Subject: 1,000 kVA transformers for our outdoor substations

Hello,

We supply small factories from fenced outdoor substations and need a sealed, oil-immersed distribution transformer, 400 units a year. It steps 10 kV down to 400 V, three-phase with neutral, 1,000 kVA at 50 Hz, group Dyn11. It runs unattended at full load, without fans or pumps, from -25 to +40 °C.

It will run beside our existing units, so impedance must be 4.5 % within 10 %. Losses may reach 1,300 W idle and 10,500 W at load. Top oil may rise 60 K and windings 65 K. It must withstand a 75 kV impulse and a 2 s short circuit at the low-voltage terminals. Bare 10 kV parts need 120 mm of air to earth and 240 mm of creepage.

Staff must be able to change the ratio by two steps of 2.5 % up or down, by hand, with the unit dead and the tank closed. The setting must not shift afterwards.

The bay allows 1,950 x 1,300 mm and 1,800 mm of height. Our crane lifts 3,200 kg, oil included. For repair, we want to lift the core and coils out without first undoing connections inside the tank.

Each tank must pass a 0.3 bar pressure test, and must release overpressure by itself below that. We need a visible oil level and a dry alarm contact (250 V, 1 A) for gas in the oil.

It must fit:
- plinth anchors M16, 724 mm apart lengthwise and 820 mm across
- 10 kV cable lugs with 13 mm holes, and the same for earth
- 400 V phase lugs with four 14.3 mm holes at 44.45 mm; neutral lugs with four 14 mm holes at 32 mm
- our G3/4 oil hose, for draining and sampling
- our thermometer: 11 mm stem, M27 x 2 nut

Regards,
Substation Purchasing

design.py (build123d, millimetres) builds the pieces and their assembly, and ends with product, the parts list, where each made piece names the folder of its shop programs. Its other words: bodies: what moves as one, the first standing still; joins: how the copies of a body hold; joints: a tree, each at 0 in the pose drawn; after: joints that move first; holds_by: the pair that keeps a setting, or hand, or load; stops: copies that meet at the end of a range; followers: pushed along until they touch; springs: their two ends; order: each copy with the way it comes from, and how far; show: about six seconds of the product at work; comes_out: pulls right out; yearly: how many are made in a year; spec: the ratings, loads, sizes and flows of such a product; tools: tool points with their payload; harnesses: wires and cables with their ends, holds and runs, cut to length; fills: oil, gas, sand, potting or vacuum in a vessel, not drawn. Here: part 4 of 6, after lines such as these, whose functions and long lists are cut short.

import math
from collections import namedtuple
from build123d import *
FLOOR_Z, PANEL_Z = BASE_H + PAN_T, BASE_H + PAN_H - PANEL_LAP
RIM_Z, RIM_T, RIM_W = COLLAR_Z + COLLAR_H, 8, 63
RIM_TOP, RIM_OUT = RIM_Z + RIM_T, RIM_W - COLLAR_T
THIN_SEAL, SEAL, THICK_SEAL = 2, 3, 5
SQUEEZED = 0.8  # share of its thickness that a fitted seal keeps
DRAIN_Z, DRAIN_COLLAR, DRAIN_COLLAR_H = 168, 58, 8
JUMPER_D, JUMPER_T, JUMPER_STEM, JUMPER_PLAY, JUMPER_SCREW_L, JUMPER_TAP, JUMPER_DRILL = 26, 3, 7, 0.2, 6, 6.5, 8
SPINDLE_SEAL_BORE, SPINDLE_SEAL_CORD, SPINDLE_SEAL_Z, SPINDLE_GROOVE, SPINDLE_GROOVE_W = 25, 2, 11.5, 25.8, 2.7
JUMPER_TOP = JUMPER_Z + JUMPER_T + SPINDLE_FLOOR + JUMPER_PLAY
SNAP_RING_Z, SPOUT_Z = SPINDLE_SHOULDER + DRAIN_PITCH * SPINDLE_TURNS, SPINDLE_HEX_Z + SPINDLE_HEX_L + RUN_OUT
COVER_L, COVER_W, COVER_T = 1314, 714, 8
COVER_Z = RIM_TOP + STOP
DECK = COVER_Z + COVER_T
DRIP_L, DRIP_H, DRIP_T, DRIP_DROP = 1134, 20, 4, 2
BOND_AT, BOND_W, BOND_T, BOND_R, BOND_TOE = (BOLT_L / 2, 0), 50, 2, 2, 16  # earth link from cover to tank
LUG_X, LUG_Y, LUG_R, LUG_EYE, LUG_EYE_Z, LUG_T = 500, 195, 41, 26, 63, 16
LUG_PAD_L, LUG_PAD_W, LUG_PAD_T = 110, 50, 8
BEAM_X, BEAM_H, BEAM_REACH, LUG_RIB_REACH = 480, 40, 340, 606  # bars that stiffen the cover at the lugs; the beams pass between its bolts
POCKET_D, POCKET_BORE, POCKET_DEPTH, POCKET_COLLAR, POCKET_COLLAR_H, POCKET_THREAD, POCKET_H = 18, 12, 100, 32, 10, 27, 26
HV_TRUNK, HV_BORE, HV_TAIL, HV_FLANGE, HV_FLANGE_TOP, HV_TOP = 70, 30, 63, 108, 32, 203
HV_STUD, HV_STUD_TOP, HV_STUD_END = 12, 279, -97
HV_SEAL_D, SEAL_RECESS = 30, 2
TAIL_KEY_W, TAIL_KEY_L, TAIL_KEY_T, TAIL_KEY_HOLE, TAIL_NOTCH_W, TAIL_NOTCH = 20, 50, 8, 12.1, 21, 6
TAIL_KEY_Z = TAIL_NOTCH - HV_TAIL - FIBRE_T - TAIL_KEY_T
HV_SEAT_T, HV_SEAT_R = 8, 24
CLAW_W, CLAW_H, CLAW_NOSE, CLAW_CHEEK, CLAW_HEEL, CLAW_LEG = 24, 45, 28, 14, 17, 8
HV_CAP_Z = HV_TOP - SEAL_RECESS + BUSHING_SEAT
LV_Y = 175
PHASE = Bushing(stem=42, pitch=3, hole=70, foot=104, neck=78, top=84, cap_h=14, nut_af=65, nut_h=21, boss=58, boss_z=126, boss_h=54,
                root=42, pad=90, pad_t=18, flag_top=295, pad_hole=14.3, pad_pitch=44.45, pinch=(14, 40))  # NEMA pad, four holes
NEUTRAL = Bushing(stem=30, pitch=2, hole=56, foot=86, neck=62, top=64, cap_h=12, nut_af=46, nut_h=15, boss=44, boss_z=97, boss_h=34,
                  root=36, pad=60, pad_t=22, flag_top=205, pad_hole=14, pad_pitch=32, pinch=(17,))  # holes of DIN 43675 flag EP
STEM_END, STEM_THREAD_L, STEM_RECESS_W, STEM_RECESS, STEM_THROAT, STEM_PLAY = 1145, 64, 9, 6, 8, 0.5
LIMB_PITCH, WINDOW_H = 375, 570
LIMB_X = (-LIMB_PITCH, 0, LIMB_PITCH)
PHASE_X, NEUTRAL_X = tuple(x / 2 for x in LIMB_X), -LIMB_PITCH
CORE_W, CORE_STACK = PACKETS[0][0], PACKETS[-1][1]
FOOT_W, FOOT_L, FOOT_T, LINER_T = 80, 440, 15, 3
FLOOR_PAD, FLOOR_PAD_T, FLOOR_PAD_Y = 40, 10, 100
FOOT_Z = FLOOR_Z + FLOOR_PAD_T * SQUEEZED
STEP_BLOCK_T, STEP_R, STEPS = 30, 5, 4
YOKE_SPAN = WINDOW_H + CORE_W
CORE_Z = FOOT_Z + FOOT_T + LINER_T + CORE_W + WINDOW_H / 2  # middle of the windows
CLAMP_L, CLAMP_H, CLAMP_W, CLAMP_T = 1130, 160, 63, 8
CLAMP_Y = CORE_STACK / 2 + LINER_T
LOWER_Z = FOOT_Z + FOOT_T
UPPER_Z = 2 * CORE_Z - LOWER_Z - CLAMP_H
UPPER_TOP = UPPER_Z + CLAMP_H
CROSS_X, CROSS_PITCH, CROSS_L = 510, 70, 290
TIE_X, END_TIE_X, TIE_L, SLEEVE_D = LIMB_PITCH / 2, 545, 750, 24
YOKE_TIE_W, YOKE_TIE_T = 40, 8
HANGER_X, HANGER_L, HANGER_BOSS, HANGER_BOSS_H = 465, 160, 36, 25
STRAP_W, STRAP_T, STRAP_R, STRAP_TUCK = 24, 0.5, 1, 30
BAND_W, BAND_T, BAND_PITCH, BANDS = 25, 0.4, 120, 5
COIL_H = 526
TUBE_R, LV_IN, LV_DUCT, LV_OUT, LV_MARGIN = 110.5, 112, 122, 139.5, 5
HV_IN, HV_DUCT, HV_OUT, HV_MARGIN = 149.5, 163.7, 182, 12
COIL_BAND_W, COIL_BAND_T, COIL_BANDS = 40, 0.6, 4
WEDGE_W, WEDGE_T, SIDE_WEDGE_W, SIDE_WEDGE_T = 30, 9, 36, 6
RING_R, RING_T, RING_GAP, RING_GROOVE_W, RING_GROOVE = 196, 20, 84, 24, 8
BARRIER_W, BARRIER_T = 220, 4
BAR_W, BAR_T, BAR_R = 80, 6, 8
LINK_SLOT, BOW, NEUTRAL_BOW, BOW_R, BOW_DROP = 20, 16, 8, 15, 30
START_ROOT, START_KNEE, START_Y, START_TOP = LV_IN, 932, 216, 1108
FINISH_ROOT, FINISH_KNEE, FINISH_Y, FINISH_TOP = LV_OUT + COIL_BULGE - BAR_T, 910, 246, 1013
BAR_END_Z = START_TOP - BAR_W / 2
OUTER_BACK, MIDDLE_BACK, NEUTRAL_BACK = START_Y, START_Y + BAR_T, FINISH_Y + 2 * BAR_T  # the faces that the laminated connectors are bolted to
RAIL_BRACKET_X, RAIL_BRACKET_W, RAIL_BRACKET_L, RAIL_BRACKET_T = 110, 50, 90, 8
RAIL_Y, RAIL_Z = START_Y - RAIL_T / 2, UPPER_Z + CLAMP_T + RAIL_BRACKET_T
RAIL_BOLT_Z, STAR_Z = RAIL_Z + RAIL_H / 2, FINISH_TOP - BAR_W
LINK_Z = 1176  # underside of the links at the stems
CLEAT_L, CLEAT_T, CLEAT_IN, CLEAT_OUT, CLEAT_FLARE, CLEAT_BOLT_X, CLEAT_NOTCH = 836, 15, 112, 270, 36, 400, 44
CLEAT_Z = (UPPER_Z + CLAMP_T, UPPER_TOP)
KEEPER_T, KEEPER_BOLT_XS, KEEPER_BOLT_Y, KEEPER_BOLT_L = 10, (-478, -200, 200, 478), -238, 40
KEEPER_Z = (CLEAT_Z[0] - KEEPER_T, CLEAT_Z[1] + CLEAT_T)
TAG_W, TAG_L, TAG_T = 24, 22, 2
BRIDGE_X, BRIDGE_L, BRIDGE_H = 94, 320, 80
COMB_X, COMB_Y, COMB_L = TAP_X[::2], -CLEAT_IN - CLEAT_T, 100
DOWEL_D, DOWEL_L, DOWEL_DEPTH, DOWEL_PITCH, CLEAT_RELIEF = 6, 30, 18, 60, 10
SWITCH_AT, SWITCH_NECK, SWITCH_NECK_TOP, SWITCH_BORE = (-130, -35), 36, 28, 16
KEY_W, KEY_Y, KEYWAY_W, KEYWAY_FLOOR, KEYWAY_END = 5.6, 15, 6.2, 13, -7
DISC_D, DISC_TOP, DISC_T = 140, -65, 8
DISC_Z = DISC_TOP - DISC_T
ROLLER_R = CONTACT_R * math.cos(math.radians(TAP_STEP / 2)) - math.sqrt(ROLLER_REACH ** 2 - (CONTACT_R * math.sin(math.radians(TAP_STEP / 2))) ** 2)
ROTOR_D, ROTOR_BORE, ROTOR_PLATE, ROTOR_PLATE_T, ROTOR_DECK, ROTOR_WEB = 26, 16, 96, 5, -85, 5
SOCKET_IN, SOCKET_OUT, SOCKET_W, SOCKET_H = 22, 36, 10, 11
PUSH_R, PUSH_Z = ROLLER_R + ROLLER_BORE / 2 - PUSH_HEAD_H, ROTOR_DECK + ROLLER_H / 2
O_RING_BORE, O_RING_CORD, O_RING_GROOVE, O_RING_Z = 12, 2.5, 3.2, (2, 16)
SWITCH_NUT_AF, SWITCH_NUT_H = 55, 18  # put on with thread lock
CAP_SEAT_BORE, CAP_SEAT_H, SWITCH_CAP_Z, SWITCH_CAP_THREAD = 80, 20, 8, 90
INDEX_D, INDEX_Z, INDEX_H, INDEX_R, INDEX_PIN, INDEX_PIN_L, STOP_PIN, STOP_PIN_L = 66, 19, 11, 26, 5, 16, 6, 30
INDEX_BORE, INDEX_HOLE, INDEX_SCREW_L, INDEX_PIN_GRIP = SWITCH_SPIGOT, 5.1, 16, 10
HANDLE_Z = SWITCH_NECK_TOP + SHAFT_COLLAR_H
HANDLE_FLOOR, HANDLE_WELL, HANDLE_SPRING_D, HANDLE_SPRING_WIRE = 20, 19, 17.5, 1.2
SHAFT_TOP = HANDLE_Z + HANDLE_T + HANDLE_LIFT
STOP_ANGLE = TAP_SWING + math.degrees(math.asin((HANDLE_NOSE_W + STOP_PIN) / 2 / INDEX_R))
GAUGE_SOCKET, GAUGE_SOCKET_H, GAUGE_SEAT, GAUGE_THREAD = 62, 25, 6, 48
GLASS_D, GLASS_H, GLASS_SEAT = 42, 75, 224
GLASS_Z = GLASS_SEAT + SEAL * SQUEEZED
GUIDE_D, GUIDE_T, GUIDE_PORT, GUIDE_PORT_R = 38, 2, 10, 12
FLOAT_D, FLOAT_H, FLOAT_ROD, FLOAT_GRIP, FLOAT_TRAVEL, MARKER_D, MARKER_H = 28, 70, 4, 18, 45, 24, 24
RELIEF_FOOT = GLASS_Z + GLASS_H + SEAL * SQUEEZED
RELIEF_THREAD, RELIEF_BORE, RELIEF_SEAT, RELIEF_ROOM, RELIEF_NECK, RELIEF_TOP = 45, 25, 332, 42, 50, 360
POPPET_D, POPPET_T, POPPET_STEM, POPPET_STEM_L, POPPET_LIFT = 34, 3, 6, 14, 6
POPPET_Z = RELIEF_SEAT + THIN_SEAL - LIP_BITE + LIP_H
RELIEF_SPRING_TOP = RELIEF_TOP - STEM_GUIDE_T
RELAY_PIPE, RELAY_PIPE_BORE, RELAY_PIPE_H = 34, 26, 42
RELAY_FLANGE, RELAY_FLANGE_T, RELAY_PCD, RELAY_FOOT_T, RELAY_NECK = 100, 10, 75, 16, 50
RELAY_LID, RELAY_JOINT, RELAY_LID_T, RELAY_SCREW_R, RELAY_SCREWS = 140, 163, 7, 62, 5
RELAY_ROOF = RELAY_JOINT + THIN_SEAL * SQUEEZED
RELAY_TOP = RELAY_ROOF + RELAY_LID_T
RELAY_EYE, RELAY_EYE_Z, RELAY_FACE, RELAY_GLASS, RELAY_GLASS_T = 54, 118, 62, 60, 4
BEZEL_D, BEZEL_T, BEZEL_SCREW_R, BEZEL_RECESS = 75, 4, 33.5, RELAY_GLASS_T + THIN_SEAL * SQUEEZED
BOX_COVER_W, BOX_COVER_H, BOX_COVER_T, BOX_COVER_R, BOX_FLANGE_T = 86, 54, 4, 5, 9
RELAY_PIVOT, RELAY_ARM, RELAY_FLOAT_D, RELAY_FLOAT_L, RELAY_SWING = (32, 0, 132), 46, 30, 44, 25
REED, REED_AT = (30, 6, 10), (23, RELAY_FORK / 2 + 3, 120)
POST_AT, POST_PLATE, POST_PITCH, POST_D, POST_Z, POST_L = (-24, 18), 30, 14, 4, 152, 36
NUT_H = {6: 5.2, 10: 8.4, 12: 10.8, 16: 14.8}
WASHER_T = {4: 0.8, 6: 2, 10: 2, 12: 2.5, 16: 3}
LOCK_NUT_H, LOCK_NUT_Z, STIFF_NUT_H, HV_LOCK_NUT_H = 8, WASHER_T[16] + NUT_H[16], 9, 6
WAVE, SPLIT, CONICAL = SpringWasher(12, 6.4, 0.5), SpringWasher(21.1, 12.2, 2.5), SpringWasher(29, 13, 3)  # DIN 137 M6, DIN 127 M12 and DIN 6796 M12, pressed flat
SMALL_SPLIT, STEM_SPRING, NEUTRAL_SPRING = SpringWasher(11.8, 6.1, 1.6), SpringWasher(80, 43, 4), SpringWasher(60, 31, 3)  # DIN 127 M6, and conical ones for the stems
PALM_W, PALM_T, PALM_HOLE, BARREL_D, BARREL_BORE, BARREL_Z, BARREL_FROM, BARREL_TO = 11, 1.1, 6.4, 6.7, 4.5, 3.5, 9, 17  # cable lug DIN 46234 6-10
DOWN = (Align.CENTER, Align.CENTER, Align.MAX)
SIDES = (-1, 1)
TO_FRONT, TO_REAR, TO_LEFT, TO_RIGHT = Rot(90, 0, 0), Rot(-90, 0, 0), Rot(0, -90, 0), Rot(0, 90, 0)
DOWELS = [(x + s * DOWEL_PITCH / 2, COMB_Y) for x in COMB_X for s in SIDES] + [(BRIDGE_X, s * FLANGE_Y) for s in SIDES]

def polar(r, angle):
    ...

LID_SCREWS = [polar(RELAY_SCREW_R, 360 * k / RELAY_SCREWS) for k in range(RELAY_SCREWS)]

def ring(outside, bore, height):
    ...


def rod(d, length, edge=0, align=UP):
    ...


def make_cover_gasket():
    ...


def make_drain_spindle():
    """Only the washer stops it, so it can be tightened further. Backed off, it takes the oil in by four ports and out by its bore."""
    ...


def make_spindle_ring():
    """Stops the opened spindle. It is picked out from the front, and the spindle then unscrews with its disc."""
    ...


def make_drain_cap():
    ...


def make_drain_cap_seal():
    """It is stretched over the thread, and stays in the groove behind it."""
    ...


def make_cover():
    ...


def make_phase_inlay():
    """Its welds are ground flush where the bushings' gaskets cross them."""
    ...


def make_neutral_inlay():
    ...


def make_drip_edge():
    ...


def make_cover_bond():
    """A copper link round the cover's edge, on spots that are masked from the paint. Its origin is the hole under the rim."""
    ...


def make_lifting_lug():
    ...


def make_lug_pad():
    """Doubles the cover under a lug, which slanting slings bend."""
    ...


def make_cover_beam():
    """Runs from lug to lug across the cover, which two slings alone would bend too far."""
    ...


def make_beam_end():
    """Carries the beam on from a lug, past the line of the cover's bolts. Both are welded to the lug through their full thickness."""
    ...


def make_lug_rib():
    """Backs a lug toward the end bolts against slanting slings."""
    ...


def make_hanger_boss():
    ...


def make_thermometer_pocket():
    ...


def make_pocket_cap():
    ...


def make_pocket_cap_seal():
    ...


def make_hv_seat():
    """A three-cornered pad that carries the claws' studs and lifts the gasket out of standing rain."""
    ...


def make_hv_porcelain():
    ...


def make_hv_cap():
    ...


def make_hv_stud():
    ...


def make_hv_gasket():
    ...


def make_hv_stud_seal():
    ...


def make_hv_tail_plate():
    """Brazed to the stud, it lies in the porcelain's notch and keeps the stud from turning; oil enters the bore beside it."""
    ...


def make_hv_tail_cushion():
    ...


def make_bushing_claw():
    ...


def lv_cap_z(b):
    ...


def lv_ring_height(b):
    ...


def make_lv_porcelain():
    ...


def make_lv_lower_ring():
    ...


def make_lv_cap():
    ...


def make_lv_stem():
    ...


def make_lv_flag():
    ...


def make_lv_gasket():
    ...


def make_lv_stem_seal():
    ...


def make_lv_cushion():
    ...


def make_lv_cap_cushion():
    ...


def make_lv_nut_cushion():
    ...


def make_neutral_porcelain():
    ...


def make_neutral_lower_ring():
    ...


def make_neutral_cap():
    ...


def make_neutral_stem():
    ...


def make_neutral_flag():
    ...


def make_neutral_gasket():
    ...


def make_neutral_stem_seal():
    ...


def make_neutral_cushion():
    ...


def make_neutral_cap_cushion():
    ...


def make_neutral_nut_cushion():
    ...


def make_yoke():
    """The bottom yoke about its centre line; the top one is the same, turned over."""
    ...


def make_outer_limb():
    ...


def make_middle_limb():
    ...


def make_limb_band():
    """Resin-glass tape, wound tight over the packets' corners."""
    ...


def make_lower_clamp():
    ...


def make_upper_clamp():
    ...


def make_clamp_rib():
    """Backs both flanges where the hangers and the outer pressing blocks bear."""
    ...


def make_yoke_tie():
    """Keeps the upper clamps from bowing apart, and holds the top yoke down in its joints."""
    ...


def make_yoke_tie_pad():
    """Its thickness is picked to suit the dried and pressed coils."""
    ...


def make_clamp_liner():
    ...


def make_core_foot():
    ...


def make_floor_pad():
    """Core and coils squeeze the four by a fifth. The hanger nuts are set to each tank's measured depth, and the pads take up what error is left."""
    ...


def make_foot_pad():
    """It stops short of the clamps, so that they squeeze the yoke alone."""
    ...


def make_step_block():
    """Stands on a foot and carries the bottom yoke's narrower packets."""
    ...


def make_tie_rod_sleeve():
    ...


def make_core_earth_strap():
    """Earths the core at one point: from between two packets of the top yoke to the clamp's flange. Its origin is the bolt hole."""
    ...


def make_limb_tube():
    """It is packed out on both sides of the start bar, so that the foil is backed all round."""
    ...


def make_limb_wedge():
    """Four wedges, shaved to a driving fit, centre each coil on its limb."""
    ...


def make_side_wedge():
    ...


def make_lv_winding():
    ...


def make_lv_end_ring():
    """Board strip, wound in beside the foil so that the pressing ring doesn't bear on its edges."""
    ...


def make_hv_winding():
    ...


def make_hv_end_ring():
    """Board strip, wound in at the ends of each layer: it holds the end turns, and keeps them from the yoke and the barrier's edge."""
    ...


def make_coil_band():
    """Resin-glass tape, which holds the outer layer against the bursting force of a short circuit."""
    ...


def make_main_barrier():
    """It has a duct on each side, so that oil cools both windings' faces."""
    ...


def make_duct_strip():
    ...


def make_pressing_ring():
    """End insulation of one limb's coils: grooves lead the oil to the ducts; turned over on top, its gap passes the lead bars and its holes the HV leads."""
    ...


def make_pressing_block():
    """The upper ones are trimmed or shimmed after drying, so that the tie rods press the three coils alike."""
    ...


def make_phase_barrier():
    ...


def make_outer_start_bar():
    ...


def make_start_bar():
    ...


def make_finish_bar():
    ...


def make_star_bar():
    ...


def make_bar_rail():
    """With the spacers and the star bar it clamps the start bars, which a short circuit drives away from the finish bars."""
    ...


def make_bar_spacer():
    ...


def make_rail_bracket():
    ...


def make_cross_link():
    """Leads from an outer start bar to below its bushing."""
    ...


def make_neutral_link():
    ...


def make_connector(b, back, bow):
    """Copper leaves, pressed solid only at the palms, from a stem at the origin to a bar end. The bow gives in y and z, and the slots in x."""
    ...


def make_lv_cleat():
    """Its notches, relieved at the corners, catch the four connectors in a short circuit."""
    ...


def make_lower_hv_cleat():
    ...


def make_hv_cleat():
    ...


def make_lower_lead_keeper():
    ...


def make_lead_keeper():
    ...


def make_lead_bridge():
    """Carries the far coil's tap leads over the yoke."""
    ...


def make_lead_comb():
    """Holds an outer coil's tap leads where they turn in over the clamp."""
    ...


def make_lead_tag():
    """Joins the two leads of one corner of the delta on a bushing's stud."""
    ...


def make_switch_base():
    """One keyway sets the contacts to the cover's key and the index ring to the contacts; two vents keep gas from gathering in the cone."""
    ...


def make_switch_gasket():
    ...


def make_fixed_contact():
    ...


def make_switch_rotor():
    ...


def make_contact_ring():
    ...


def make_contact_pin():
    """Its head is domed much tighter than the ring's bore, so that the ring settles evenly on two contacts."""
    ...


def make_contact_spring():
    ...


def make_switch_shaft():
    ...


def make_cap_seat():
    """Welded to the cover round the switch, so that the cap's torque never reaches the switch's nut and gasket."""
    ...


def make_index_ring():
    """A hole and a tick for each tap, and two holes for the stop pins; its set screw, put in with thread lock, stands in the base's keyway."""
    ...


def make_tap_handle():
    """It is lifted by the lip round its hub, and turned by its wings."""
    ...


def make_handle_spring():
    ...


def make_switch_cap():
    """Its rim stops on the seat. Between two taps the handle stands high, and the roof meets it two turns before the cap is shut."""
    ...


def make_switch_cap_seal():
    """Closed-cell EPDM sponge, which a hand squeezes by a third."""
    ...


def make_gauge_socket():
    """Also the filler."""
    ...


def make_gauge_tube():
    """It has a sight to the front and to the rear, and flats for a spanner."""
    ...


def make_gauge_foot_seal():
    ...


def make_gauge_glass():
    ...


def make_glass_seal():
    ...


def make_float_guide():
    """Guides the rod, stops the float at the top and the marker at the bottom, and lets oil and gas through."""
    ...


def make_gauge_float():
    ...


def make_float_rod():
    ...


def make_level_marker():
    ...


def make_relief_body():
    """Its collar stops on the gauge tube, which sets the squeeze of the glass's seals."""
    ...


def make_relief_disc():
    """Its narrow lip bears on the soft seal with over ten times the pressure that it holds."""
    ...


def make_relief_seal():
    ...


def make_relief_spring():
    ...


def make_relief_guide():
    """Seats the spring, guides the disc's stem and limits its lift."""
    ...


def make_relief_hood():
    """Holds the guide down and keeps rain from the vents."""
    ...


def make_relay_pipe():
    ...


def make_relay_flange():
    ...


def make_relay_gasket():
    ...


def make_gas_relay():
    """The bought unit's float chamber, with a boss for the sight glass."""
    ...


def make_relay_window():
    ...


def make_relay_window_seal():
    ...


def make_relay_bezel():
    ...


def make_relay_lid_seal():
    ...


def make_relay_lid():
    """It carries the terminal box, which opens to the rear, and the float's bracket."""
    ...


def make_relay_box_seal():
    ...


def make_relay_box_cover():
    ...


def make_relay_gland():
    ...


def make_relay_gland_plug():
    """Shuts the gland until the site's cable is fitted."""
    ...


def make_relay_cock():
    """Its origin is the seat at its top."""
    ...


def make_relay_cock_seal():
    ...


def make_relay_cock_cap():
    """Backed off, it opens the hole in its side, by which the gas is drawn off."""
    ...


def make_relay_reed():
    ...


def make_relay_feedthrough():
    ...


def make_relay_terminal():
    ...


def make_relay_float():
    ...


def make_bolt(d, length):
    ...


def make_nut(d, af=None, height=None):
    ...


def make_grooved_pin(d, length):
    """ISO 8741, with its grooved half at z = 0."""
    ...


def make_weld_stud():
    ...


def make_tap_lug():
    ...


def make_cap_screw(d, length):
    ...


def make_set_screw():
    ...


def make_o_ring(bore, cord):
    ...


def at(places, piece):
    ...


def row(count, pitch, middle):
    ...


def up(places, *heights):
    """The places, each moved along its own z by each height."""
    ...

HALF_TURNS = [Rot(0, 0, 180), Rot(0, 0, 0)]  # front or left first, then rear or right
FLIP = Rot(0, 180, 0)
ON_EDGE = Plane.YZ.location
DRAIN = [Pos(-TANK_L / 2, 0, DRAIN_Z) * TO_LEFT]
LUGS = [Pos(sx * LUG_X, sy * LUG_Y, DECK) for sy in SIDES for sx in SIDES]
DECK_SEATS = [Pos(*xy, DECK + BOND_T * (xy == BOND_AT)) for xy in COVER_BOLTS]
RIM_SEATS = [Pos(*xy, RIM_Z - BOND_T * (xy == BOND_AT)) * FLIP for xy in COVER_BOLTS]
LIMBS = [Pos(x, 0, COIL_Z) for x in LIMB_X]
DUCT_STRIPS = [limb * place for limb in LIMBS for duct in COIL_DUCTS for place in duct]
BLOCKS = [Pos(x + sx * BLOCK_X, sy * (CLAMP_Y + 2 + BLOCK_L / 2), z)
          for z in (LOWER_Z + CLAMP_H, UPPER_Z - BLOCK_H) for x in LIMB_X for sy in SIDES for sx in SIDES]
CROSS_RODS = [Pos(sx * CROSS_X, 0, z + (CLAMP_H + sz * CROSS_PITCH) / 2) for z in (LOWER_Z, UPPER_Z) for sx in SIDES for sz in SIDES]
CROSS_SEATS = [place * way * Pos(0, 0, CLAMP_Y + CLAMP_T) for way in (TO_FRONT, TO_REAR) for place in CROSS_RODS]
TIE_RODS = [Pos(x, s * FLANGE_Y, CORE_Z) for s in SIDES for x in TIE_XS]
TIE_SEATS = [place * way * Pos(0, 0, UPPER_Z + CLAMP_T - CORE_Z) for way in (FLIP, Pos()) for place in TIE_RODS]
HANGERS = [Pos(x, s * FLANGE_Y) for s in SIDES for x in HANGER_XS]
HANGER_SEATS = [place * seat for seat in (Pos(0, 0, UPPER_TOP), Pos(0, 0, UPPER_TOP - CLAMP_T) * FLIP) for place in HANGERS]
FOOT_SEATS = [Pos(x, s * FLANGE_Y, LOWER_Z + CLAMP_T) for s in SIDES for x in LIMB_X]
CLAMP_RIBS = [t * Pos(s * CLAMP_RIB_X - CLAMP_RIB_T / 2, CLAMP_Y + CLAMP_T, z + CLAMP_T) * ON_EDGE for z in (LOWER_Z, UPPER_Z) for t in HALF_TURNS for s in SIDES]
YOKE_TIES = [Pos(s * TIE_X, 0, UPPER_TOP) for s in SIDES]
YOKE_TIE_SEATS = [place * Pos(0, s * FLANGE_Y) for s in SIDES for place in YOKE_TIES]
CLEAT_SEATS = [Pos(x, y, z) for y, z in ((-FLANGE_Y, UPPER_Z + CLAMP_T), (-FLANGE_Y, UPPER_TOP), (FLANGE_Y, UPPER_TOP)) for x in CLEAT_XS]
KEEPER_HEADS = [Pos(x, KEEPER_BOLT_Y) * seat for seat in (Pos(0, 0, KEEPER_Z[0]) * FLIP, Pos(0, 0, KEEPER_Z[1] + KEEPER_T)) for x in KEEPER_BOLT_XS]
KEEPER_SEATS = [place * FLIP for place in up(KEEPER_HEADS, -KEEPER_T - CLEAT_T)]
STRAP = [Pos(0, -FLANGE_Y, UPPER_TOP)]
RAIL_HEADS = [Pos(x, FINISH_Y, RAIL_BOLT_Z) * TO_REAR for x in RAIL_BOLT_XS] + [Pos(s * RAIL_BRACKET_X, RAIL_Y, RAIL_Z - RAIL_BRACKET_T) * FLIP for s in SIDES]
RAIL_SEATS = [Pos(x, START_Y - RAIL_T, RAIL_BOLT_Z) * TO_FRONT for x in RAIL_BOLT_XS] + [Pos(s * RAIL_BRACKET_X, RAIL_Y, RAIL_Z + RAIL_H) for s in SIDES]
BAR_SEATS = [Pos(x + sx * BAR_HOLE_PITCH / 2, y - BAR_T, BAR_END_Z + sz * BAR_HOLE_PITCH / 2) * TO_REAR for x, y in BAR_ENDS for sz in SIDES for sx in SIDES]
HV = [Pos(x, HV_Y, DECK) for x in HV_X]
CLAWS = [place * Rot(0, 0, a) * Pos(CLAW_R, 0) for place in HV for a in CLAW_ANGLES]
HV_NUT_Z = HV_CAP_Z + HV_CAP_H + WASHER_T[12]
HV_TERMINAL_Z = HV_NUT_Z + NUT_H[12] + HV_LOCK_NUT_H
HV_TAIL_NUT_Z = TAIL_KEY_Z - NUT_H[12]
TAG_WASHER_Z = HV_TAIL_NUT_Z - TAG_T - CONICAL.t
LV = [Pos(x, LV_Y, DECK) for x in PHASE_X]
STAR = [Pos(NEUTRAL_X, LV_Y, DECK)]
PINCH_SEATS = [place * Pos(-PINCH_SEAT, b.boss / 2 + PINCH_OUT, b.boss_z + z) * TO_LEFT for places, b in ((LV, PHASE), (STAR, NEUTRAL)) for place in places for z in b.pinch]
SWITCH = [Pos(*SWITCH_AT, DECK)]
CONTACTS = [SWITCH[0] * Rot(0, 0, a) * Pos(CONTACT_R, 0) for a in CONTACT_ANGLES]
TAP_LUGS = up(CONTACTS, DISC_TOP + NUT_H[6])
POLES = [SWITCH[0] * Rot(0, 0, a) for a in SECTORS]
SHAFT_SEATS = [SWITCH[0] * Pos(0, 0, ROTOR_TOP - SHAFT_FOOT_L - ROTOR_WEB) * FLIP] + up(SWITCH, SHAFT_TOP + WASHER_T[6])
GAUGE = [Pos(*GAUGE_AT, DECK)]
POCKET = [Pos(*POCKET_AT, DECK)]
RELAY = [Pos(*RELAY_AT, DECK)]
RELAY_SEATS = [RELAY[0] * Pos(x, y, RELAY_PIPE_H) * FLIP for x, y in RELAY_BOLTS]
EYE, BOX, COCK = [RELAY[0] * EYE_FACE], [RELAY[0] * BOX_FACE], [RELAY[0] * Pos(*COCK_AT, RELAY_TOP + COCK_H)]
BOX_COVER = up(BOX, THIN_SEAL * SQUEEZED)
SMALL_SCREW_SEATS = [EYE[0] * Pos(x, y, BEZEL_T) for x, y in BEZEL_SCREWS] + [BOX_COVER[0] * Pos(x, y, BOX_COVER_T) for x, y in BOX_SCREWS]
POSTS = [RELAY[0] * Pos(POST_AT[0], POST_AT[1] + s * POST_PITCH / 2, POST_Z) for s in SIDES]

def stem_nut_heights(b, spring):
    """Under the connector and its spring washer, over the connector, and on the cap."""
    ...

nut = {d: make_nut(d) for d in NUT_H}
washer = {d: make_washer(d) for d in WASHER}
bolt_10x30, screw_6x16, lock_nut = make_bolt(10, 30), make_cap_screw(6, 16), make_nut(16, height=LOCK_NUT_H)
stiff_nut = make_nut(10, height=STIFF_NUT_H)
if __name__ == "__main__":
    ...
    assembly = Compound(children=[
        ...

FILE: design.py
        *at(up(DRAIN, JUMPER_TOP + WASHER_T[4]), make_cap_screw(4, JUMPER_SCREW_L)),  # Disc screw
        *at(DRAIN, make_drain_spindle()),  # Drain spindle
        *at(up(DRAIN, SPINDLE_SEAL_Z), make_o_ring(SPINDLE_SEAL_BORE, SPINDLE_SEAL_CORD)),  # Spindle seal
        *at(up(DRAIN, SNAP_RING_Z), make_spindle_ring()),  # Spindle ring
        *at(up(DRAIN, DRAIN_COLLAR_H), make_drain_cap_seal()),  # Drain cap seal
        *at(up(DRAIN, DRAIN_COLLAR_H + THIN_SEAL * SQUEEZED), make_drain_cap()),  # Drain cap

        Pos(0, 0, RIM_TOP) * make_cover_gasket(),  # Cover gasket-1
        Pos(0, 0, COVER_Z) * make_cover(),  # Cover-1
        *at([Pos(x, LV_Y, COVER_Z) for x in PHASE_X[:2]], make_phase_inlay()),  # Phase inlay
        Pos(NEUTRAL_X, LV_Y, COVER_Z) * make_neutral_inlay(),  # Neutral inlay-1
        *at([t * Pos(0, (COVER_W + DRIP_T) / 2, DECK - DRIP_DROP - DRIP_H) for t in HALF_TURNS], make_drip_edge()),  # Drip edge
        *at([place * Pos(0, LUG_T / 2) * TO_FRONT for place in LUGS], make_lifting_lug()),  # Lifting lug
        *at(up(LUGS, -COVER_T - LUG_PAD_T), make_lug_pad()),  # Lug pad
        *at([Pos(s * BEAM_X, 0, DECK) for s in SIDES], make_cover_beam()),  # Cover beam
        *at([Pos(sx * BEAM_X, sy * (BEAM_REACH + LUG_Y + LUG_T / 2) / 2, DECK) for sy in SIDES for sx in SIDES], make_beam_end()),  # Beam end
        *at([Pos(sx * (LUG_RIB_REACH + LUG_X + LUG_R) / 2, sy * LUG_Y, DECK) for sy in SIDES for sx in SIDES], make_lug_rib()),  # Lug rib
        *at(up(HANGERS, COVER_Z - HANGER_BOSS_H), make_hanger_boss()),  # Hanger boss
        *at(POCKET, make_thermometer_pocket()),  # Thermometer pocket
        *at(up(POCKET, POCKET_COLLAR_H), make_pocket_cap_seal()),  # Pocket cap seal
        *at(up(POCKET, POCKET_COLLAR_H + THIN_SEAL * SQUEEZED), make_pocket_cap()),  # Pocket cap
        Pos(*BOND_AT, RIM_Z) * make_cover_bond(),  # Cover bond-1
        *at(up(DECK_SEATS, WASHER_T[12]), make_bolt(12, 50)),  # Cover bolt
        *at(DECK_SEATS + RIM_SEATS, washer[12]),  # Cover washer
        *at(up(RIM_SEATS, WASHER_T[12]), nut[12]),  # Cover nut

        *at(HV, make_hv_seat()),  # HV seat
        *at(up(HV, HV_SEAT_T), make_hv_gasket()),  # HV gasket
        *at(HV, make_hv_porcelain()),  # HV porcelain
        *at(up(HV, HV_STUD_END), make_hv_stud()),  # HV stud
        *at(up(HV, HV_TOP - SEAL_RECESS), make_hv_stud_seal()),  # HV stud seal
        *at(up(HV, HV_CAP_Z), make_hv_cap()),  # HV cap
        *at(up(HV, TAIL_KEY_Z), make_hv_tail_plate()),  # HV tail plate
        *at(up(HV, TAIL_KEY_Z + TAIL_KEY_T), make_hv_tail_cushion()),  # HV tail cushion
        *at(up(HV, HV_NUT_Z - WASHER_T[12], HV_TERMINAL_Z), washer[12]),  # HV washer
        *at(up(HV, TAG_WASHER_Z - NUT_H[12], HV_TAIL_NUT_Z, HV_NUT_Z, HV_TERMINAL_Z + WASHER_T[12]), nut[12]),  # HV nut
        *at(up(HV, HV_NUT_Z + NUT_H[12]), make_nut(12, height=HV_LOCK_NUT_H)),  # HV lock nut
        *at(up(CLAWS, HV_SEAT_T), make_weld_stud()),  # Claw stud
        *at(CLAWS, make_bushing_claw()),  # Bushing claw
        *at(up(CLAWS, CLAW_H), washer[10]),  # Claw washer
        *at(up(CLAWS, CLAW_H + WASHER_T[10]), nut[10]),  # Claw nut

        *at(LV, make_lv_gasket()),  # LV gasket
        *at(LV, make_lv_porcelain()),  # LV porcelain
        *at(up(LV, -COVER_T - LINER_T), make_lv_cushion()),  # LV cushion
        *at(up(LV, -COVER_T - LINER_T - lv_ring_height(PHASE)), make_lv_lower_ring()),  # LV lower ring
        *at(up(LV, STEM_END - DECK), make_lv_stem()),  # LV stem
        *at(up(LV, PHASE.top - STEM_RECESS), make_lv_stem_seal()),  # LV stem seal
        *at(up(LV, lv_cap_z(PHASE)), make_lv_cap()),  # LV cap
        *at(up(LV, PHASE.top), make_lv_cap_cushion()),  # LV cap cushion
        *at(up(LV, LINK_Z + BAR_T + PHASE.nut_h - DECK), make_lv_nut_cushion()),  # LV nut cushion
        *at(up(LV, LINK_Z - STEM_SPRING.t - DECK), ring(*STEM_SPRING)),  # LV stem washer
        *at(up(LV, *stem_nut_heights(PHASE, STEM_SPRING)), make_nut(PHASE.stem, PHASE.nut_af, PHASE.nut_h)),  # LV nut
        *at(up(LV, PHASE.boss_z), make_lv_flag()),  # LV flag
        *at(STAR, make_neutral_gasket()),  # Neutral gasket
        *at(STAR, make_neutral_porcelain()),  # Neutral porcelain
        *at(up(STAR, -COVER_T - LINER_T), make_neutral_cushion()),  # Neutral cushion
        *at(up(STAR, -COVER_T - LINER_T - lv_ring_height(NEUTRAL)), make_neutral_lower_ring()),  # Neutral lower ring

        *at(up(STAR, STEM_END - DECK), make_neutral_stem()),  # Neutral stem
        *at(up(STAR, NEUTRAL.top - STEM_RECESS), make_neutral_stem_seal()),  # Neutral stem seal
        *at(up(STAR, lv_cap_z(NEUTRAL)), make_neutral_cap()),  # Neutral cap
        *at(up(STAR, NEUTRAL.top), make_neutral_cap_cushion()),  # Neutral cap cushion
        *at(up(STAR, LINK_Z + BAR_T + NEUTRAL.nut_h - DECK), make_neutral_nut_cushion()),  # Neutral nut cushion
        *at(up(STAR, LINK_Z - NEUTRAL_SPRING.t - DECK), ring(*NEUTRAL_SPRING)),  # Neutral stem washer
        *at(up(STAR, *stem_nut_heights(NEUTRAL, NEUTRAL_SPRING)), make_nut(NEUTRAL.stem, NEUTRAL.nut_af, NEUTRAL.nut_h)),  # Neutral nut
        *at(up(STAR, NEUTRAL.boss_z), make_neutral_flag()),  # Neutral flag
        *at(PINCH_SEATS, washer[10]),  # Pinch washer
        *at(up(PINCH_SEATS, WASHER_T[10]), bolt_10x30),  # Pinch bolt

        *at([Pos(x, 0, FOOT_Z) for x in LIMB_X], make_core_foot()),  # Core foot
        *at([Pos(x, s * FLOOR_PAD_Y, (FLOOR_Z + FOOT_Z - FLOOR_PAD_T) / 2) for x in LIMB_X[::2] for s in SIDES], make_floor_pad()),  # Floor pad
        *at([Pos(x, 0, LOWER_Z) for x in LIMB_X], make_foot_pad()),  # Foot pad
        *at([Pos(x, 0, LOWER_Z + LINER_T) * t * Pos(-STEP_BLOCK_T / 2, 0) * ON_EDGE for x in LIMB_X for t in HALF_TURNS], make_step_block()),  # Step block
        *at([Pos(0, 0, CORE_Z) * way * Pos(0, 0, -YOKE_SPAN / 2) for way in (Pos(), FLIP)], make_yoke()),  # Yoke
        *at([t * Pos(LIMB_PITCH, 0, CORE_Z) for t in HALF_TURNS], make_outer_limb()),  # Outer limb
        Pos(0, 0, CORE_Z) * make_middle_limb(),  # Middle limb-1
        *at(up(LIMBS, *row(BANDS, BAND_PITCH, COIL_H / 2)), make_limb_band()),  # Limb band
        *at([t * Pos(0, CLAMP_Y, z + CLAMP_H / 2) * TO_FRONT for z in (LOWER_Z, UPPER_Z) for t in HALF_TURNS], make_clamp_liner()),  # Clamp liner
        *at([t * Pos(0, CLAMP_Y, LOWER_Z) for t in HALF_TURNS], make_lower_clamp()),  # Lower clamp
        *at([t * Pos(0, CLAMP_Y, UPPER_Z) for t in HALF_TURNS], make_upper_clamp()),  # Upper clamp
        *at(CLAMP_RIBS, make_clamp_rib()),  # Clamp rib
        *at([place * TO_FRONT * Pos(0, 0, CROSS_L / 2) for place in CROSS_RODS], rod(16, CROSS_L, 0.6, DOWN)),  # Cross rod
        *at(CROSS_SEATS, washer[16]),  # Cross washer
        *at(up(CROSS_SEATS, WASHER_T[16]), nut[16]),  # Cross nut
        *at(up(CROSS_SEATS, LOCK_NUT_Z), lock_nut),  # Cross lock nut
        *at(up(TIE_RODS, TIE_L / 2), rod(16, TIE_L, 0.6, DOWN)),  # Tie rod
        *at(up(TIE_RODS, LOWER_Z + CLAMP_H - CORE_Z), make_tie_rod_sleeve()),  # Tie rod sleeve
        *at(TIE_SEATS, washer[16]),  # Tie washer
        *at(up(TIE_SEATS, WASHER_T[16]), nut[16]),  # Tie nut
        *at(up(TIE_SEATS, LOCK_NUT_Z), lock_nut),  # Tie lock nut
        *at(up(HANGERS, COVER_Z - 2), rod(16, HANGER_L, 0.6, DOWN)),  # Hanger rod
        *at(HANGER_SEATS, washer[16]),  # Hanger washer
        *at(up(HANGER_SEATS, WASHER_T[16]), nut[16]),  # Hanger nut
        *at(up(HANGER_SEATS[len(HANGERS):], LOCK_NUT_Z), lock_nut),  # Hanger lock nut
        *at(FOOT_SEATS, washer[12]),  # Foot washer
        *at(up(FOOT_SEATS, WASHER_T[12]), ring(*SPLIT)),  # Foot lock washer
        *at(up(FOOT_SEATS, WASHER_T[12] + SPLIT.t), make_bolt(12, 25)),  # Foot bolt
        *at(YOKE_TIES, make_yoke_tie()),  # Yoke tie
        *at(up(YOKE_TIES, -LINER_T), make_yoke_tie_pad()),  # Yoke tie pad
        *at(up(YOKE_TIE_SEATS, YOKE_TIE_T), washer[10]),  # Yoke tie washer
        *at(up(YOKE_TIE_SEATS, YOKE_TIE_T + WASHER_T[10]), bolt_10x30),  # Yoke tie bolt
        *at(up(YOKE_TIE_SEATS, -CLAMP_T - STIFF_NUT_H), stiff_nut),  # Yoke tie nut
        *at(STRAP, make_core_earth_strap()),  # Core earth strap
        *at(up(STRAP, STRAP_T), washer[10]),  # Strap washer
        *at(up(STRAP, STRAP_T + WASHER_T[10]), make_bolt(10, 25)),  # Strap bolt
        *at(up(STRAP, -CLAMP_T - STIFF_NUT_H), stiff_nut),  # Strap nut

        *at(up(LIMBS, -RING_T), make_limb_tube()),  # Limb tube
        *at([limb * Pos(0, s * (BAND_T + (CORE_STACK + WEDGE_T) / 2), -RING_T) for limb in LIMBS for s in SIDES], make_limb_wedge()),  # Limb wedge
        *at([limb * Pos(s * (BAND_T + (CORE_W + SIDE_WEDGE_T) / 2), 0, -RING_T) for limb in LIMBS for s in SIDES], make_side_wedge()),  # Side wedge
        *at(up(LIMBS, LV_MARGIN), make_lv_winding()),  # LV winding
        *at(up(LIMBS, 0, COIL_H - LV_MARGIN), make_lv_end_ring()),  # LV end ring
        *at(LIMBS, make_main_barrier()),  # Main barrier
        *at(up(LIMBS, HV_MARGIN), make_hv_winding()),  # HV winding
        *at(up(LIMBS, 0, COIL_H - HV_MARGIN), make_hv_end_ring()),  # HV end ring
        *at(up(LIMBS, *row(COIL_BANDS, BAND_PITCH, (COIL_H - COIL_BAND_W) / 2)), make_coil_band()),  # Coil band
        *at(DUCT_STRIPS, make_duct_strip()),  # Duct strip
        *at(up(LIMBS, -RING_T) + [place * FLIP for place in up(LIMBS, COIL_H + RING_T)], make_pressing_ring()),  # Pressing ring
        *at(BLOCKS, make_pressing_block()),  # Pressing block
        *at([Pos((s * LIMB_PITCH - BARRIER_T) / 2, 0, CORE_Z - 1) * TO_RIGHT for s in SIDES], make_phase_barrier()),  # Phase barrier

        LIMBS[1] * make_start_bar(),  # Start bar-1
        *at(LIMBS[::2], make_outer_start_bar()),  # Outer start bar
        *at(LIMBS, make_finish_bar()),  # Finish bar
        Pos(0, FINISH_Y - BAR_T / 2, STAR_Z) * make_star_bar(),  # Star bar-1
        *at([Pos(s * RAIL_BRACKET_X, RAIL_Y, RAIL_Z - RAIL_BRACKET_T) for s in SIDES], make_rail_bracket()),  # Rail bracket
        Pos(0, RAIL_Y, RAIL_Z) * make_bar_rail(),  # Bar rail-1
        *at([Pos(x, (START_Y + FINISH_Y) / 2, RAIL_Z) for x in LIMB_X], make_bar_spacer()),  # Bar spacer
        *at(RAIL_HEADS + RAIL_SEATS, washer[10]),  # Rail washer
        *at(up(RAIL_HEADS, WASHER_T[10]), make_bolt(10, 70)),  # Rail bolt
        *at(up(RAIL_SEATS, WASHER_T[10]), stiff_nut),  # Rail nut
        *at([Pos(x, OUTER_BACK, BAR_END_Z) * TO_FRONT * t for x, t in zip(PHASE_X[::2], HALF_TURNS)], make_cross_link()),  # Cross link
        Pos(NEUTRAL_X, NEUTRAL_BACK, BAR_END_Z) * TO_FRONT * Rot(0, 0, -90) * make_neutral_link(),  # Neutral link-1
        *at(up(LV[::2], LINK_Z - DECK), make_connector(PHASE, OUTER_BACK, BOW)),  # Outer connector
        Pos(PHASE_X[1], LV_Y, LINK_Z) * make_connector(PHASE, MIDDLE_BACK, BOW),  # Middle connector-1
        Pos(NEUTRAL_X, LV_Y, LINK_Z) * make_connector(NEUTRAL, NEUTRAL_BACK, NEUTRAL_BOW),  # Neutral connector-1
        *at(up(BAR_SEATS, 2 * BAR_T + CONICAL.t), make_bolt(12, 35)),  # Bar bolt
        *at(up(BAR_SEATS, 2 * BAR_T) + up(BAR_SEATS, -CONICAL.t), ring(*CONICAL)),  # Bar washer
        *at(up(BAR_SEATS, -CONICAL.t - NUT_H[12]), nut[12]),  # Bar nut
        Pos(0, 0, UPPER_TOP) * make_lv_cleat(),  # LV cleat-1
        Pos(0, 0, CLEAT_Z[0]) * make_lower_hv_cleat(),  # Lower HV cleat-1
        Pos(0, 0, CLEAT_Z[1]) * make_hv_cleat(),  # HV cleat-1
        Pos(0, 0, KEEPER_Z[0]) * make_lower_lead_keeper(),  # Lower lead keeper-1
        Pos(0, 0, KEEPER_Z[1]) * make_lead_keeper(),  # Lead keeper-1
        *at(KEEPER_HEADS + KEEPER_SEATS, washer[10]),  # Keeper washer
        *at(up(KEEPER_HEADS, WASHER_T[10]), make_bolt(10, KEEPER_BOLT_L)),  # Keeper bolt
        *at(up(KEEPER_SEATS, WASHER_T[10]), nut[10]),  # Keeper nut
        Pos(BRIDGE_X - CLEAT_T / 2, 0, UPPER_TOP + CLEAT_T) * ON_EDGE * make_lead_bridge(),  # Lead bridge-1
        *at([Pos(x, COMB_Y + CLEAT_T / 2, UPPER_TOP + CLEAT_T) * TO_FRONT for x in COMB_X], make_lead_comb()),  # Lead comb
        *at([Pos(x, y, UPPER_TOP + 1) for x, y in DOWELS], rod(DOWEL_D, DOWEL_L, 0.8)),  # Cleat dowel
        *at(up(HV, HV_TAIL_NUT_Z - TAG_T), make_lead_tag()),  # Lead tag
        *at(up(HV, TAG_WASHER_Z), ring(*CONICAL)),  # Tag washer
        *at(up(CLEAT_SEATS, CLEAT_T), washer[10]),  # Cleat washer
        *at(up(CLEAT_SEATS, CLEAT_T + WASHER_T[10]), make_bolt(10, 40)),  # Cleat bolt
        *at(up(CLEAT_SEATS, -CLAMP_T - STIFF_NUT_H), stiff_nut),  # Cleat nut

        *at(SWITCH, make_switch_base()),  # Switch base
        *at(up(SWITCH, -COVER_T - SEAL), make_switch_gasket()),  # Switch gasket
        *at(up(CONTACTS, DISC_Z), make_fixed_contact()),  # Fixed contact
        *at(up(CONTACTS, DISC_TOP) + up(CONTACTS, DISC_TOP + NUT_H[6] + PALM_T + SMALL_SPLIT.t), nut[6]),  # Contact nut
        *at(up(TAP_LUGS, PALM_T), ring(*SMALL_SPLIT)),  # Contact lock washer
        *at(TAP_LUGS, make_tap_lug()),  # Tap lug
        *at(SWITCH, make_switch_rotor()),  # Switch rotor
        *at([pole * Pos(ROLLER_R, 0, ROTOR_DECK) for pole in POLES], make_contact_ring()),  # Contact ring
        *at([pole * Pos(PUSH_R, 0, PUSH_Z) * TO_RIGHT for pole in POLES], make_contact_pin()),  # Contact pin
        *at([pole * Pos(SOCKET_OUT, 0, PUSH_Z) * TO_RIGHT for pole in POLES], make_contact_spring()),  # Contact spring
        *at(SWITCH, make_switch_shaft()),  # Switch shaft
        *at(up(SWITCH, *O_RING_Z), make_o_ring(O_RING_BORE, O_RING_CORD)),  # Shaft seal
        *at(SHAFT_SEATS, ring(*WAVE)),  # Shaft lock washer
        *at(up(SHAFT_SEATS, WAVE.t), screw_6x16),  # Shaft screw
        *at(up(SWITCH, SHAFT_TOP), washer[6]),  # Handle washer
        *at(SWITCH, make_nut(SWITCH_NECK, SWITCH_NUT_AF, SWITCH_NUT_H)),  # Switch nut
        *at(SWITCH, make_cap_seat()),  # Cap seat
        *at(up(SWITCH, INDEX_Z), make_index_ring()),  # Index ring
        SWITCH[0] * Pos(0, KEYWAY_FLOOR + INDEX_SCREW_L, INDEX_Z + INDEX_H / 2) * TO_REAR * make_set_screw(),  # Index screw-1
        *at([SWITCH[0] * Pos(*polar(INDEX_R, 270 + s * STOP_ANGLE), INDEX_Z + 1) for s in SIDES], make_grooved_pin(STOP_PIN, STOP_PIN_L)),  # Stop pin
        *at(up(SWITCH, HANDLE_Z), make_tap_handle()),  # Tap handle
        *at(up(SWITCH, HANDLE_Z + HANDLE_FLOOR), make_handle_spring()),  # Handle spring
        SWITCH[0] * Pos(0, -INDEX_R, HANDLE_Z + INDEX_PIN_GRIP) * FLIP * make_grooved_pin(INDEX_PIN, INDEX_PIN_L),  # Index pin-1
        *at(up(SWITCH, SWITCH_CAP_Z), make_switch_cap_seal()),  # Switch cap seal
        *at(up(SWITCH, SWITCH_CAP_Z), make_switch_cap()),  # Switch cap

        *at(GAUGE, make_gauge_socket()),  # Gauge socket
        *at(up(GAUGE, GAUGE_SEAT), make_gauge_foot_seal()),  # Gauge foot seal
        *at(GAUGE, make_gauge_tube()),  # Gauge tube
        *at(up(GAUGE, GLASS_SEAT - GUIDE_T), make_float_guide()),  # Float guide
        *at(up(GAUGE, GLASS_SEAT - GUIDE_T), make_gauge_float()),  # Gauge float
        *at(up(GAUGE, GLASS_SEAT - GUIDE_T - FLOAT_GRIP), make_float_rod()),  # Float rod
        *at(up(GAUGE, GLASS_SEAT + FLOAT_TRAVEL), make_level_marker()),  # Level marker
        *at(up(GAUGE, GLASS_SEAT, RELIEF_FOOT - SEAL), make_glass_seal()),  # Glass seal
        *at(up(GAUGE, GLASS_Z), make_gauge_glass()),  # Gauge glass
        *at(GAUGE, make_relief_body()),  # Relief body
        *at(up(GAUGE, RELIEF_SEAT), make_relief_seal()),  # Relief seal
        *at(up(GAUGE, POPPET_Z), make_relief_disc()),  # Relief disc
        *at(up(GAUGE, POPPET_Z + POPPET_T), make_relief_spring()),  # Relief spring
        *at(up(GAUGE, RELIEF_SPRING_TOP), make_relief_guide()),  # Relief guide
        *at(GAUGE, make_relief_hood()),  # Relief hood

        *at(RELAY, make_relay_pipe()),  # Relay pipe
        *at(up(RELAY, RELAY_PIPE_H), make_relay_flange()),  # Relay flange
        *at(up(RELAY, RELAY_PIPE_H + RELAY_FLANGE_T), make_relay_gasket()),  # Relay gasket
        *at(RELAY, make_gas_relay()),  # Gas relay
        *at(up(EYE, -BEZEL_RECESS), make_relay_window_seal()),  # Relay window seal
        *at(up(EYE, -RELAY_GLASS_T), make_relay_window()),  # Relay window
        *at(EYE, make_relay_bezel()),  # Relay bezel
        *at(up(RELAY, RELAY_JOINT), make_relay_lid_seal()),  # Relay lid seal
        *at(RELAY, make_relay_lid()),  # Relay lid
        *at([RELAY[0] * Pos(x, y, RELAY_TOP) for x, y in LID_SCREWS], screw_6x16),  # Relay lid screw
        *at(BOX, make_relay_box_seal()),  # Relay box seal
        *at(BOX_COVER, make_relay_box_cover()),  # Relay box cover
        *at(SMALL_SCREW_SEATS, make_cap_screw(4, 10)),  # Relay cover screw
        *at(up(BOX_COVER, BOX_COVER_T), make_relay_gland()),  # Relay gland
        *at(up(BOX_COVER, BOX_COVER_T), make_relay_gland_plug()),  # Relay gland plug
        *at(COCK, make_relay_cock()),  # Relay cock
        *at(up(COCK, THIN_SEAL * SQUEEZED), make_relay_cock_seal()),  # Relay cock seal
        *at(COCK, make_relay_cock_cap()),  # Relay cock cap
        RELAY[0] * Pos(*RELAY_PIVOT) * make_relay_float(),  # Relay float-1
        RELAY[0] * Pos(*REED_AT) * make_relay_reed(),  # Relay reed-1
        RELAY[0] * Pos(*POST_AT, RELAY_ROOF) * make_relay_feedthrough(),  # Relay feedthrough-1
        *at(POSTS, make_relay_terminal()),  # Relay terminal
        *at(RELAY_SEATS, washer[10]),  # Relay washer
        *at(up(RELAY_SEATS, WASHER_T[10]), bolt_10x30),  # Relay bolt
    ])


# ================================================================ Product

def n(piece, first, last=None, step=1):
    """The names of copies 1 to first, or first to last."""
    return [f"{piece}-{k}" for k in (range(1, first + 1) if last is None else range(first, last + 1, step))]


def made(material, finish, *names, **words):
    return {name: {"folder": name.lower().replace(" ", "_"), "material": material, "finish": finish, **words} for name in names}


def bought(size, *names, **words):
    return {name: {"bought": size, **words} for name in names}


def relay_parts(material, finish, grams):
    return {name: {"bought": RELAY_UNIT, "material": material, "finish": finish, "grams": grams[name]} for name in grams}


def thread(male, d, pitch, z0, z1, x=0, y=0):
    return {"male": male, "d": d, "pitch": pitch, "from": [x, y, z0], "to": [x, y, z1]}


def spot(place, x=0, y=0, z=0):
    return list((place * Pos(x, y, z)).position)


def joined(how, base, *others):
    return [[other, base, how] for other in others]


def shared(how, bases, others):
    """Joins an equal share of the others to each base in turn."""
    return [[other, bases[k * len(bases) // len(others)], how] for k, other in enumerate(others)]


def put(copies, *moves):
    """A step of the order; the moves lead from the copies' place outward."""
    step = {"put": [copies] if isinstance(copies, str) else copies}
    return {**step, "path": [list(move) for move in moves]} if moves else step


def wound(copies):
    return {**put(copies), "in_place": "wound"}


def dx(d):
    return d, 0, 0


def dy(d):
    return 0, d, 0


def dz(d):
    return 0, 0, d


STEEL, PAINT, GLAZE = "mild steel S235", "#b4bac2 paint", "#34161a plastic"
BOARD, PAPER = "#b8925a plastic", "#9a6234 plastic"
BRASS = {"material": "brass C360", "finish": "nickel"}
STAINLESS = {"material": "stainless steel 304", "finish": "stainless steel"}
SPRING_STEEL = {"material": "spring steel", "finish": "steel"}
GLASS_EPOXY = {"material": "G10 laminate", "finish": "#8fc9a0 plastic"}
RELAY_UNIT = "gas relay DN25 with float and reed contact 250 V 1 A"
LAMINATED = "press-welded laminated copper strap 80 x 6, 30 leaves of 0.2"
GLAND_UNIT = "cable gland M20 with blind insert"
STIFF_NUTS = "Cleat nut", "Strap nut", "Yoke tie nut", "Rail nut"

PIECES = {
    **made(STEEL, PAINT, "Pan", "Drain end", "Pan end", "Base channel", "Base gusset", "Long fin rod", "End fin rod", "Collar half", "Long rim bar",
           "End rim bar", "Long stop bar", "End stop bar", "Wall rib", "Tank hook", "Locator pin", "Plate bracket", "Drain socket", "Drain cap", "Cover",
           "Drip edge", "Lifting lug", "Hanger boss", "Thermometer pocket", "Gauge socket", "Relay pipe", "Relay flange", "Corner strip", "HV seat",
           "Long stiffener", "End stiffener", "Floor frame", "Corner gusset", "Collar bar", "Lug pad", "Guide ramp", "Cap seat",
           "Cover beam", "Beam end", "Lug rib"),
    **made(STEEL, PAINT, "Long fin panel", "End fin panel"),
    **made("stainless steel 304", PAINT, "Phase inlay", "Neutral inlay"),
    **made("stainless steel 304", "stainless steel", "Earth stud", "Rating plate", "Switch shaft", "Float guide", "Relief disc"),
    **made("rubber NBR", "black rubber", "Cover gasket"),
    **made("rubber NBR", "black rubber", "Drain seat", "Drain cap seal", "HV gasket", "HV stud seal", "LV gasket", "LV stem seal", "LV cap cushion", "Neutral cap cushion",
           "Neutral gasket", "Neutral stem seal", "Switch gasket", "Gauge foot seal", "Glass seal", "Relief seal", "Relay gasket", "Pocket cap seal", "Floor pad"),
    **made("foam", "black rubber", "Switch cap seal"),
    **made("porcelain", GLAZE, "HV porcelain", "HV cap", "LV porcelain", "LV lower ring", "Neutral porcelain", "Neutral lower ring"),
    **made("brass C360", "nickel", "HV stud", "LV cap", "Neutral cap", "Pocket cap"),
    **made("brass C360", "brass", "Drain spindle", "Drain disc", "Contact pin", "HV tail plate"),
    **made("brass C360", "silver", "Fixed contact"),
    **made("brass CC754S", "tin", "LV flag", "Neutral flag"),
    **made("copper ETP", "copper", "Start bar", "Outer start bar", "Finish bar", "Star bar", "Lead tag"),
    **made("copper ETP", "tin", "LV stem", "Neutral stem", "Cross link", "Neutral link", "Core earth strap", "Cover bond"),
    **made("copper ETP", "silver", "Contact ring"),
    **made("aluminium 6063-T6", "aluminium", "Bushing claw"),
    **made("aluminium 6061-T6", "aluminium", "Index ring", "Tap handle", "Switch cap", "Gauge tube", "Float rod", "Relief body", "Relief guide"),
    **made("aluminium 6061-T6", "#c2434f paint", "Relief hood"),
    **made("grain-oriented electrical steel", "#55595f plastic", "Yoke", "Outer limb", "Middle limb"),
    **made(STEEL, "#8c2a22 paint", "Lower clamp", "Upper clamp", "Clamp rib", "Core foot", "Yoke tie", "Rail bracket"),
    **made("pressboard", BOARD, "Clamp liner", "Foot pad", "Yoke tie pad", "Phase barrier", "LV cushion", "Neutral cushion",
           "LV nut cushion", "Neutral nut cushion", "HV tail cushion"),
    **made("laminated pressboard", BOARD, "Duct strip", "Limb wedge", "Side wedge", "Pressing ring", "LV cleat", "HV cleat", "Lower HV cleat", "Lead bridge", "Lead comb",
           "Lead keeper", "Lower lead keeper"),
    **made("densified wood", "beech", "Pressing block", "Step block", "Bar rail", "Bar spacer"),
    **made("insulation winding", BOARD, "Limb tube", "Main barrier", "Tie rod sleeve", "LV end ring", "HV end ring"),
    **made("insulation winding", "#8fc9a0 plastic", "Limb band"),  # resin-glass tape
    **made("insulation winding", "#e3d6b4 plastic", "Coil band"),  # resin-glass tape
    **made("copper winding", "copper", "LV winding"),
    **made("copper winding", PAPER, "HV winding"),
    **made("bakelite", "#4a2c1c plastic", "Switch base", "Switch rotor"),
    **made("spring steel", "steel", "Contact spring"),

    **made("stainless steel 304", "stainless steel", "Relief spring", "Handle spring"),
    **made("borosilicate glass 3.3", "clear", "Gauge glass"),
    **made("PA6 cast", "white plastic", "Level marker"),
    **bought("closed-cell NBR float 28 x 70", "Gauge float", finish="black plastic", grams=10),
    **bought(f"beech dowel {DOWEL_D} x {DOWEL_L}", "Cleat dowel", material="beech", finish="beech", grams=0.6),
    **bought("ISO4017 M12x50", "Cover bolt", **STAINLESS),
    **bought("ISO4017 M12x35", "Bar bolt"),
    **bought("ISO4017 M12x25", "Foot bolt"),
    **bought("ISO4017 M10x70", "Rail bolt"),
    **bought("ISO4017 M10x40", "Cleat bolt"),
    **bought("ISO4017 M10x30", "Yoke tie bolt"),
    **bought("ISO4017 M10x25", "Strap bolt"),
    **bought("ISO4017 M10x30", "Pinch bolt", "Relay bolt", **STAINLESS),
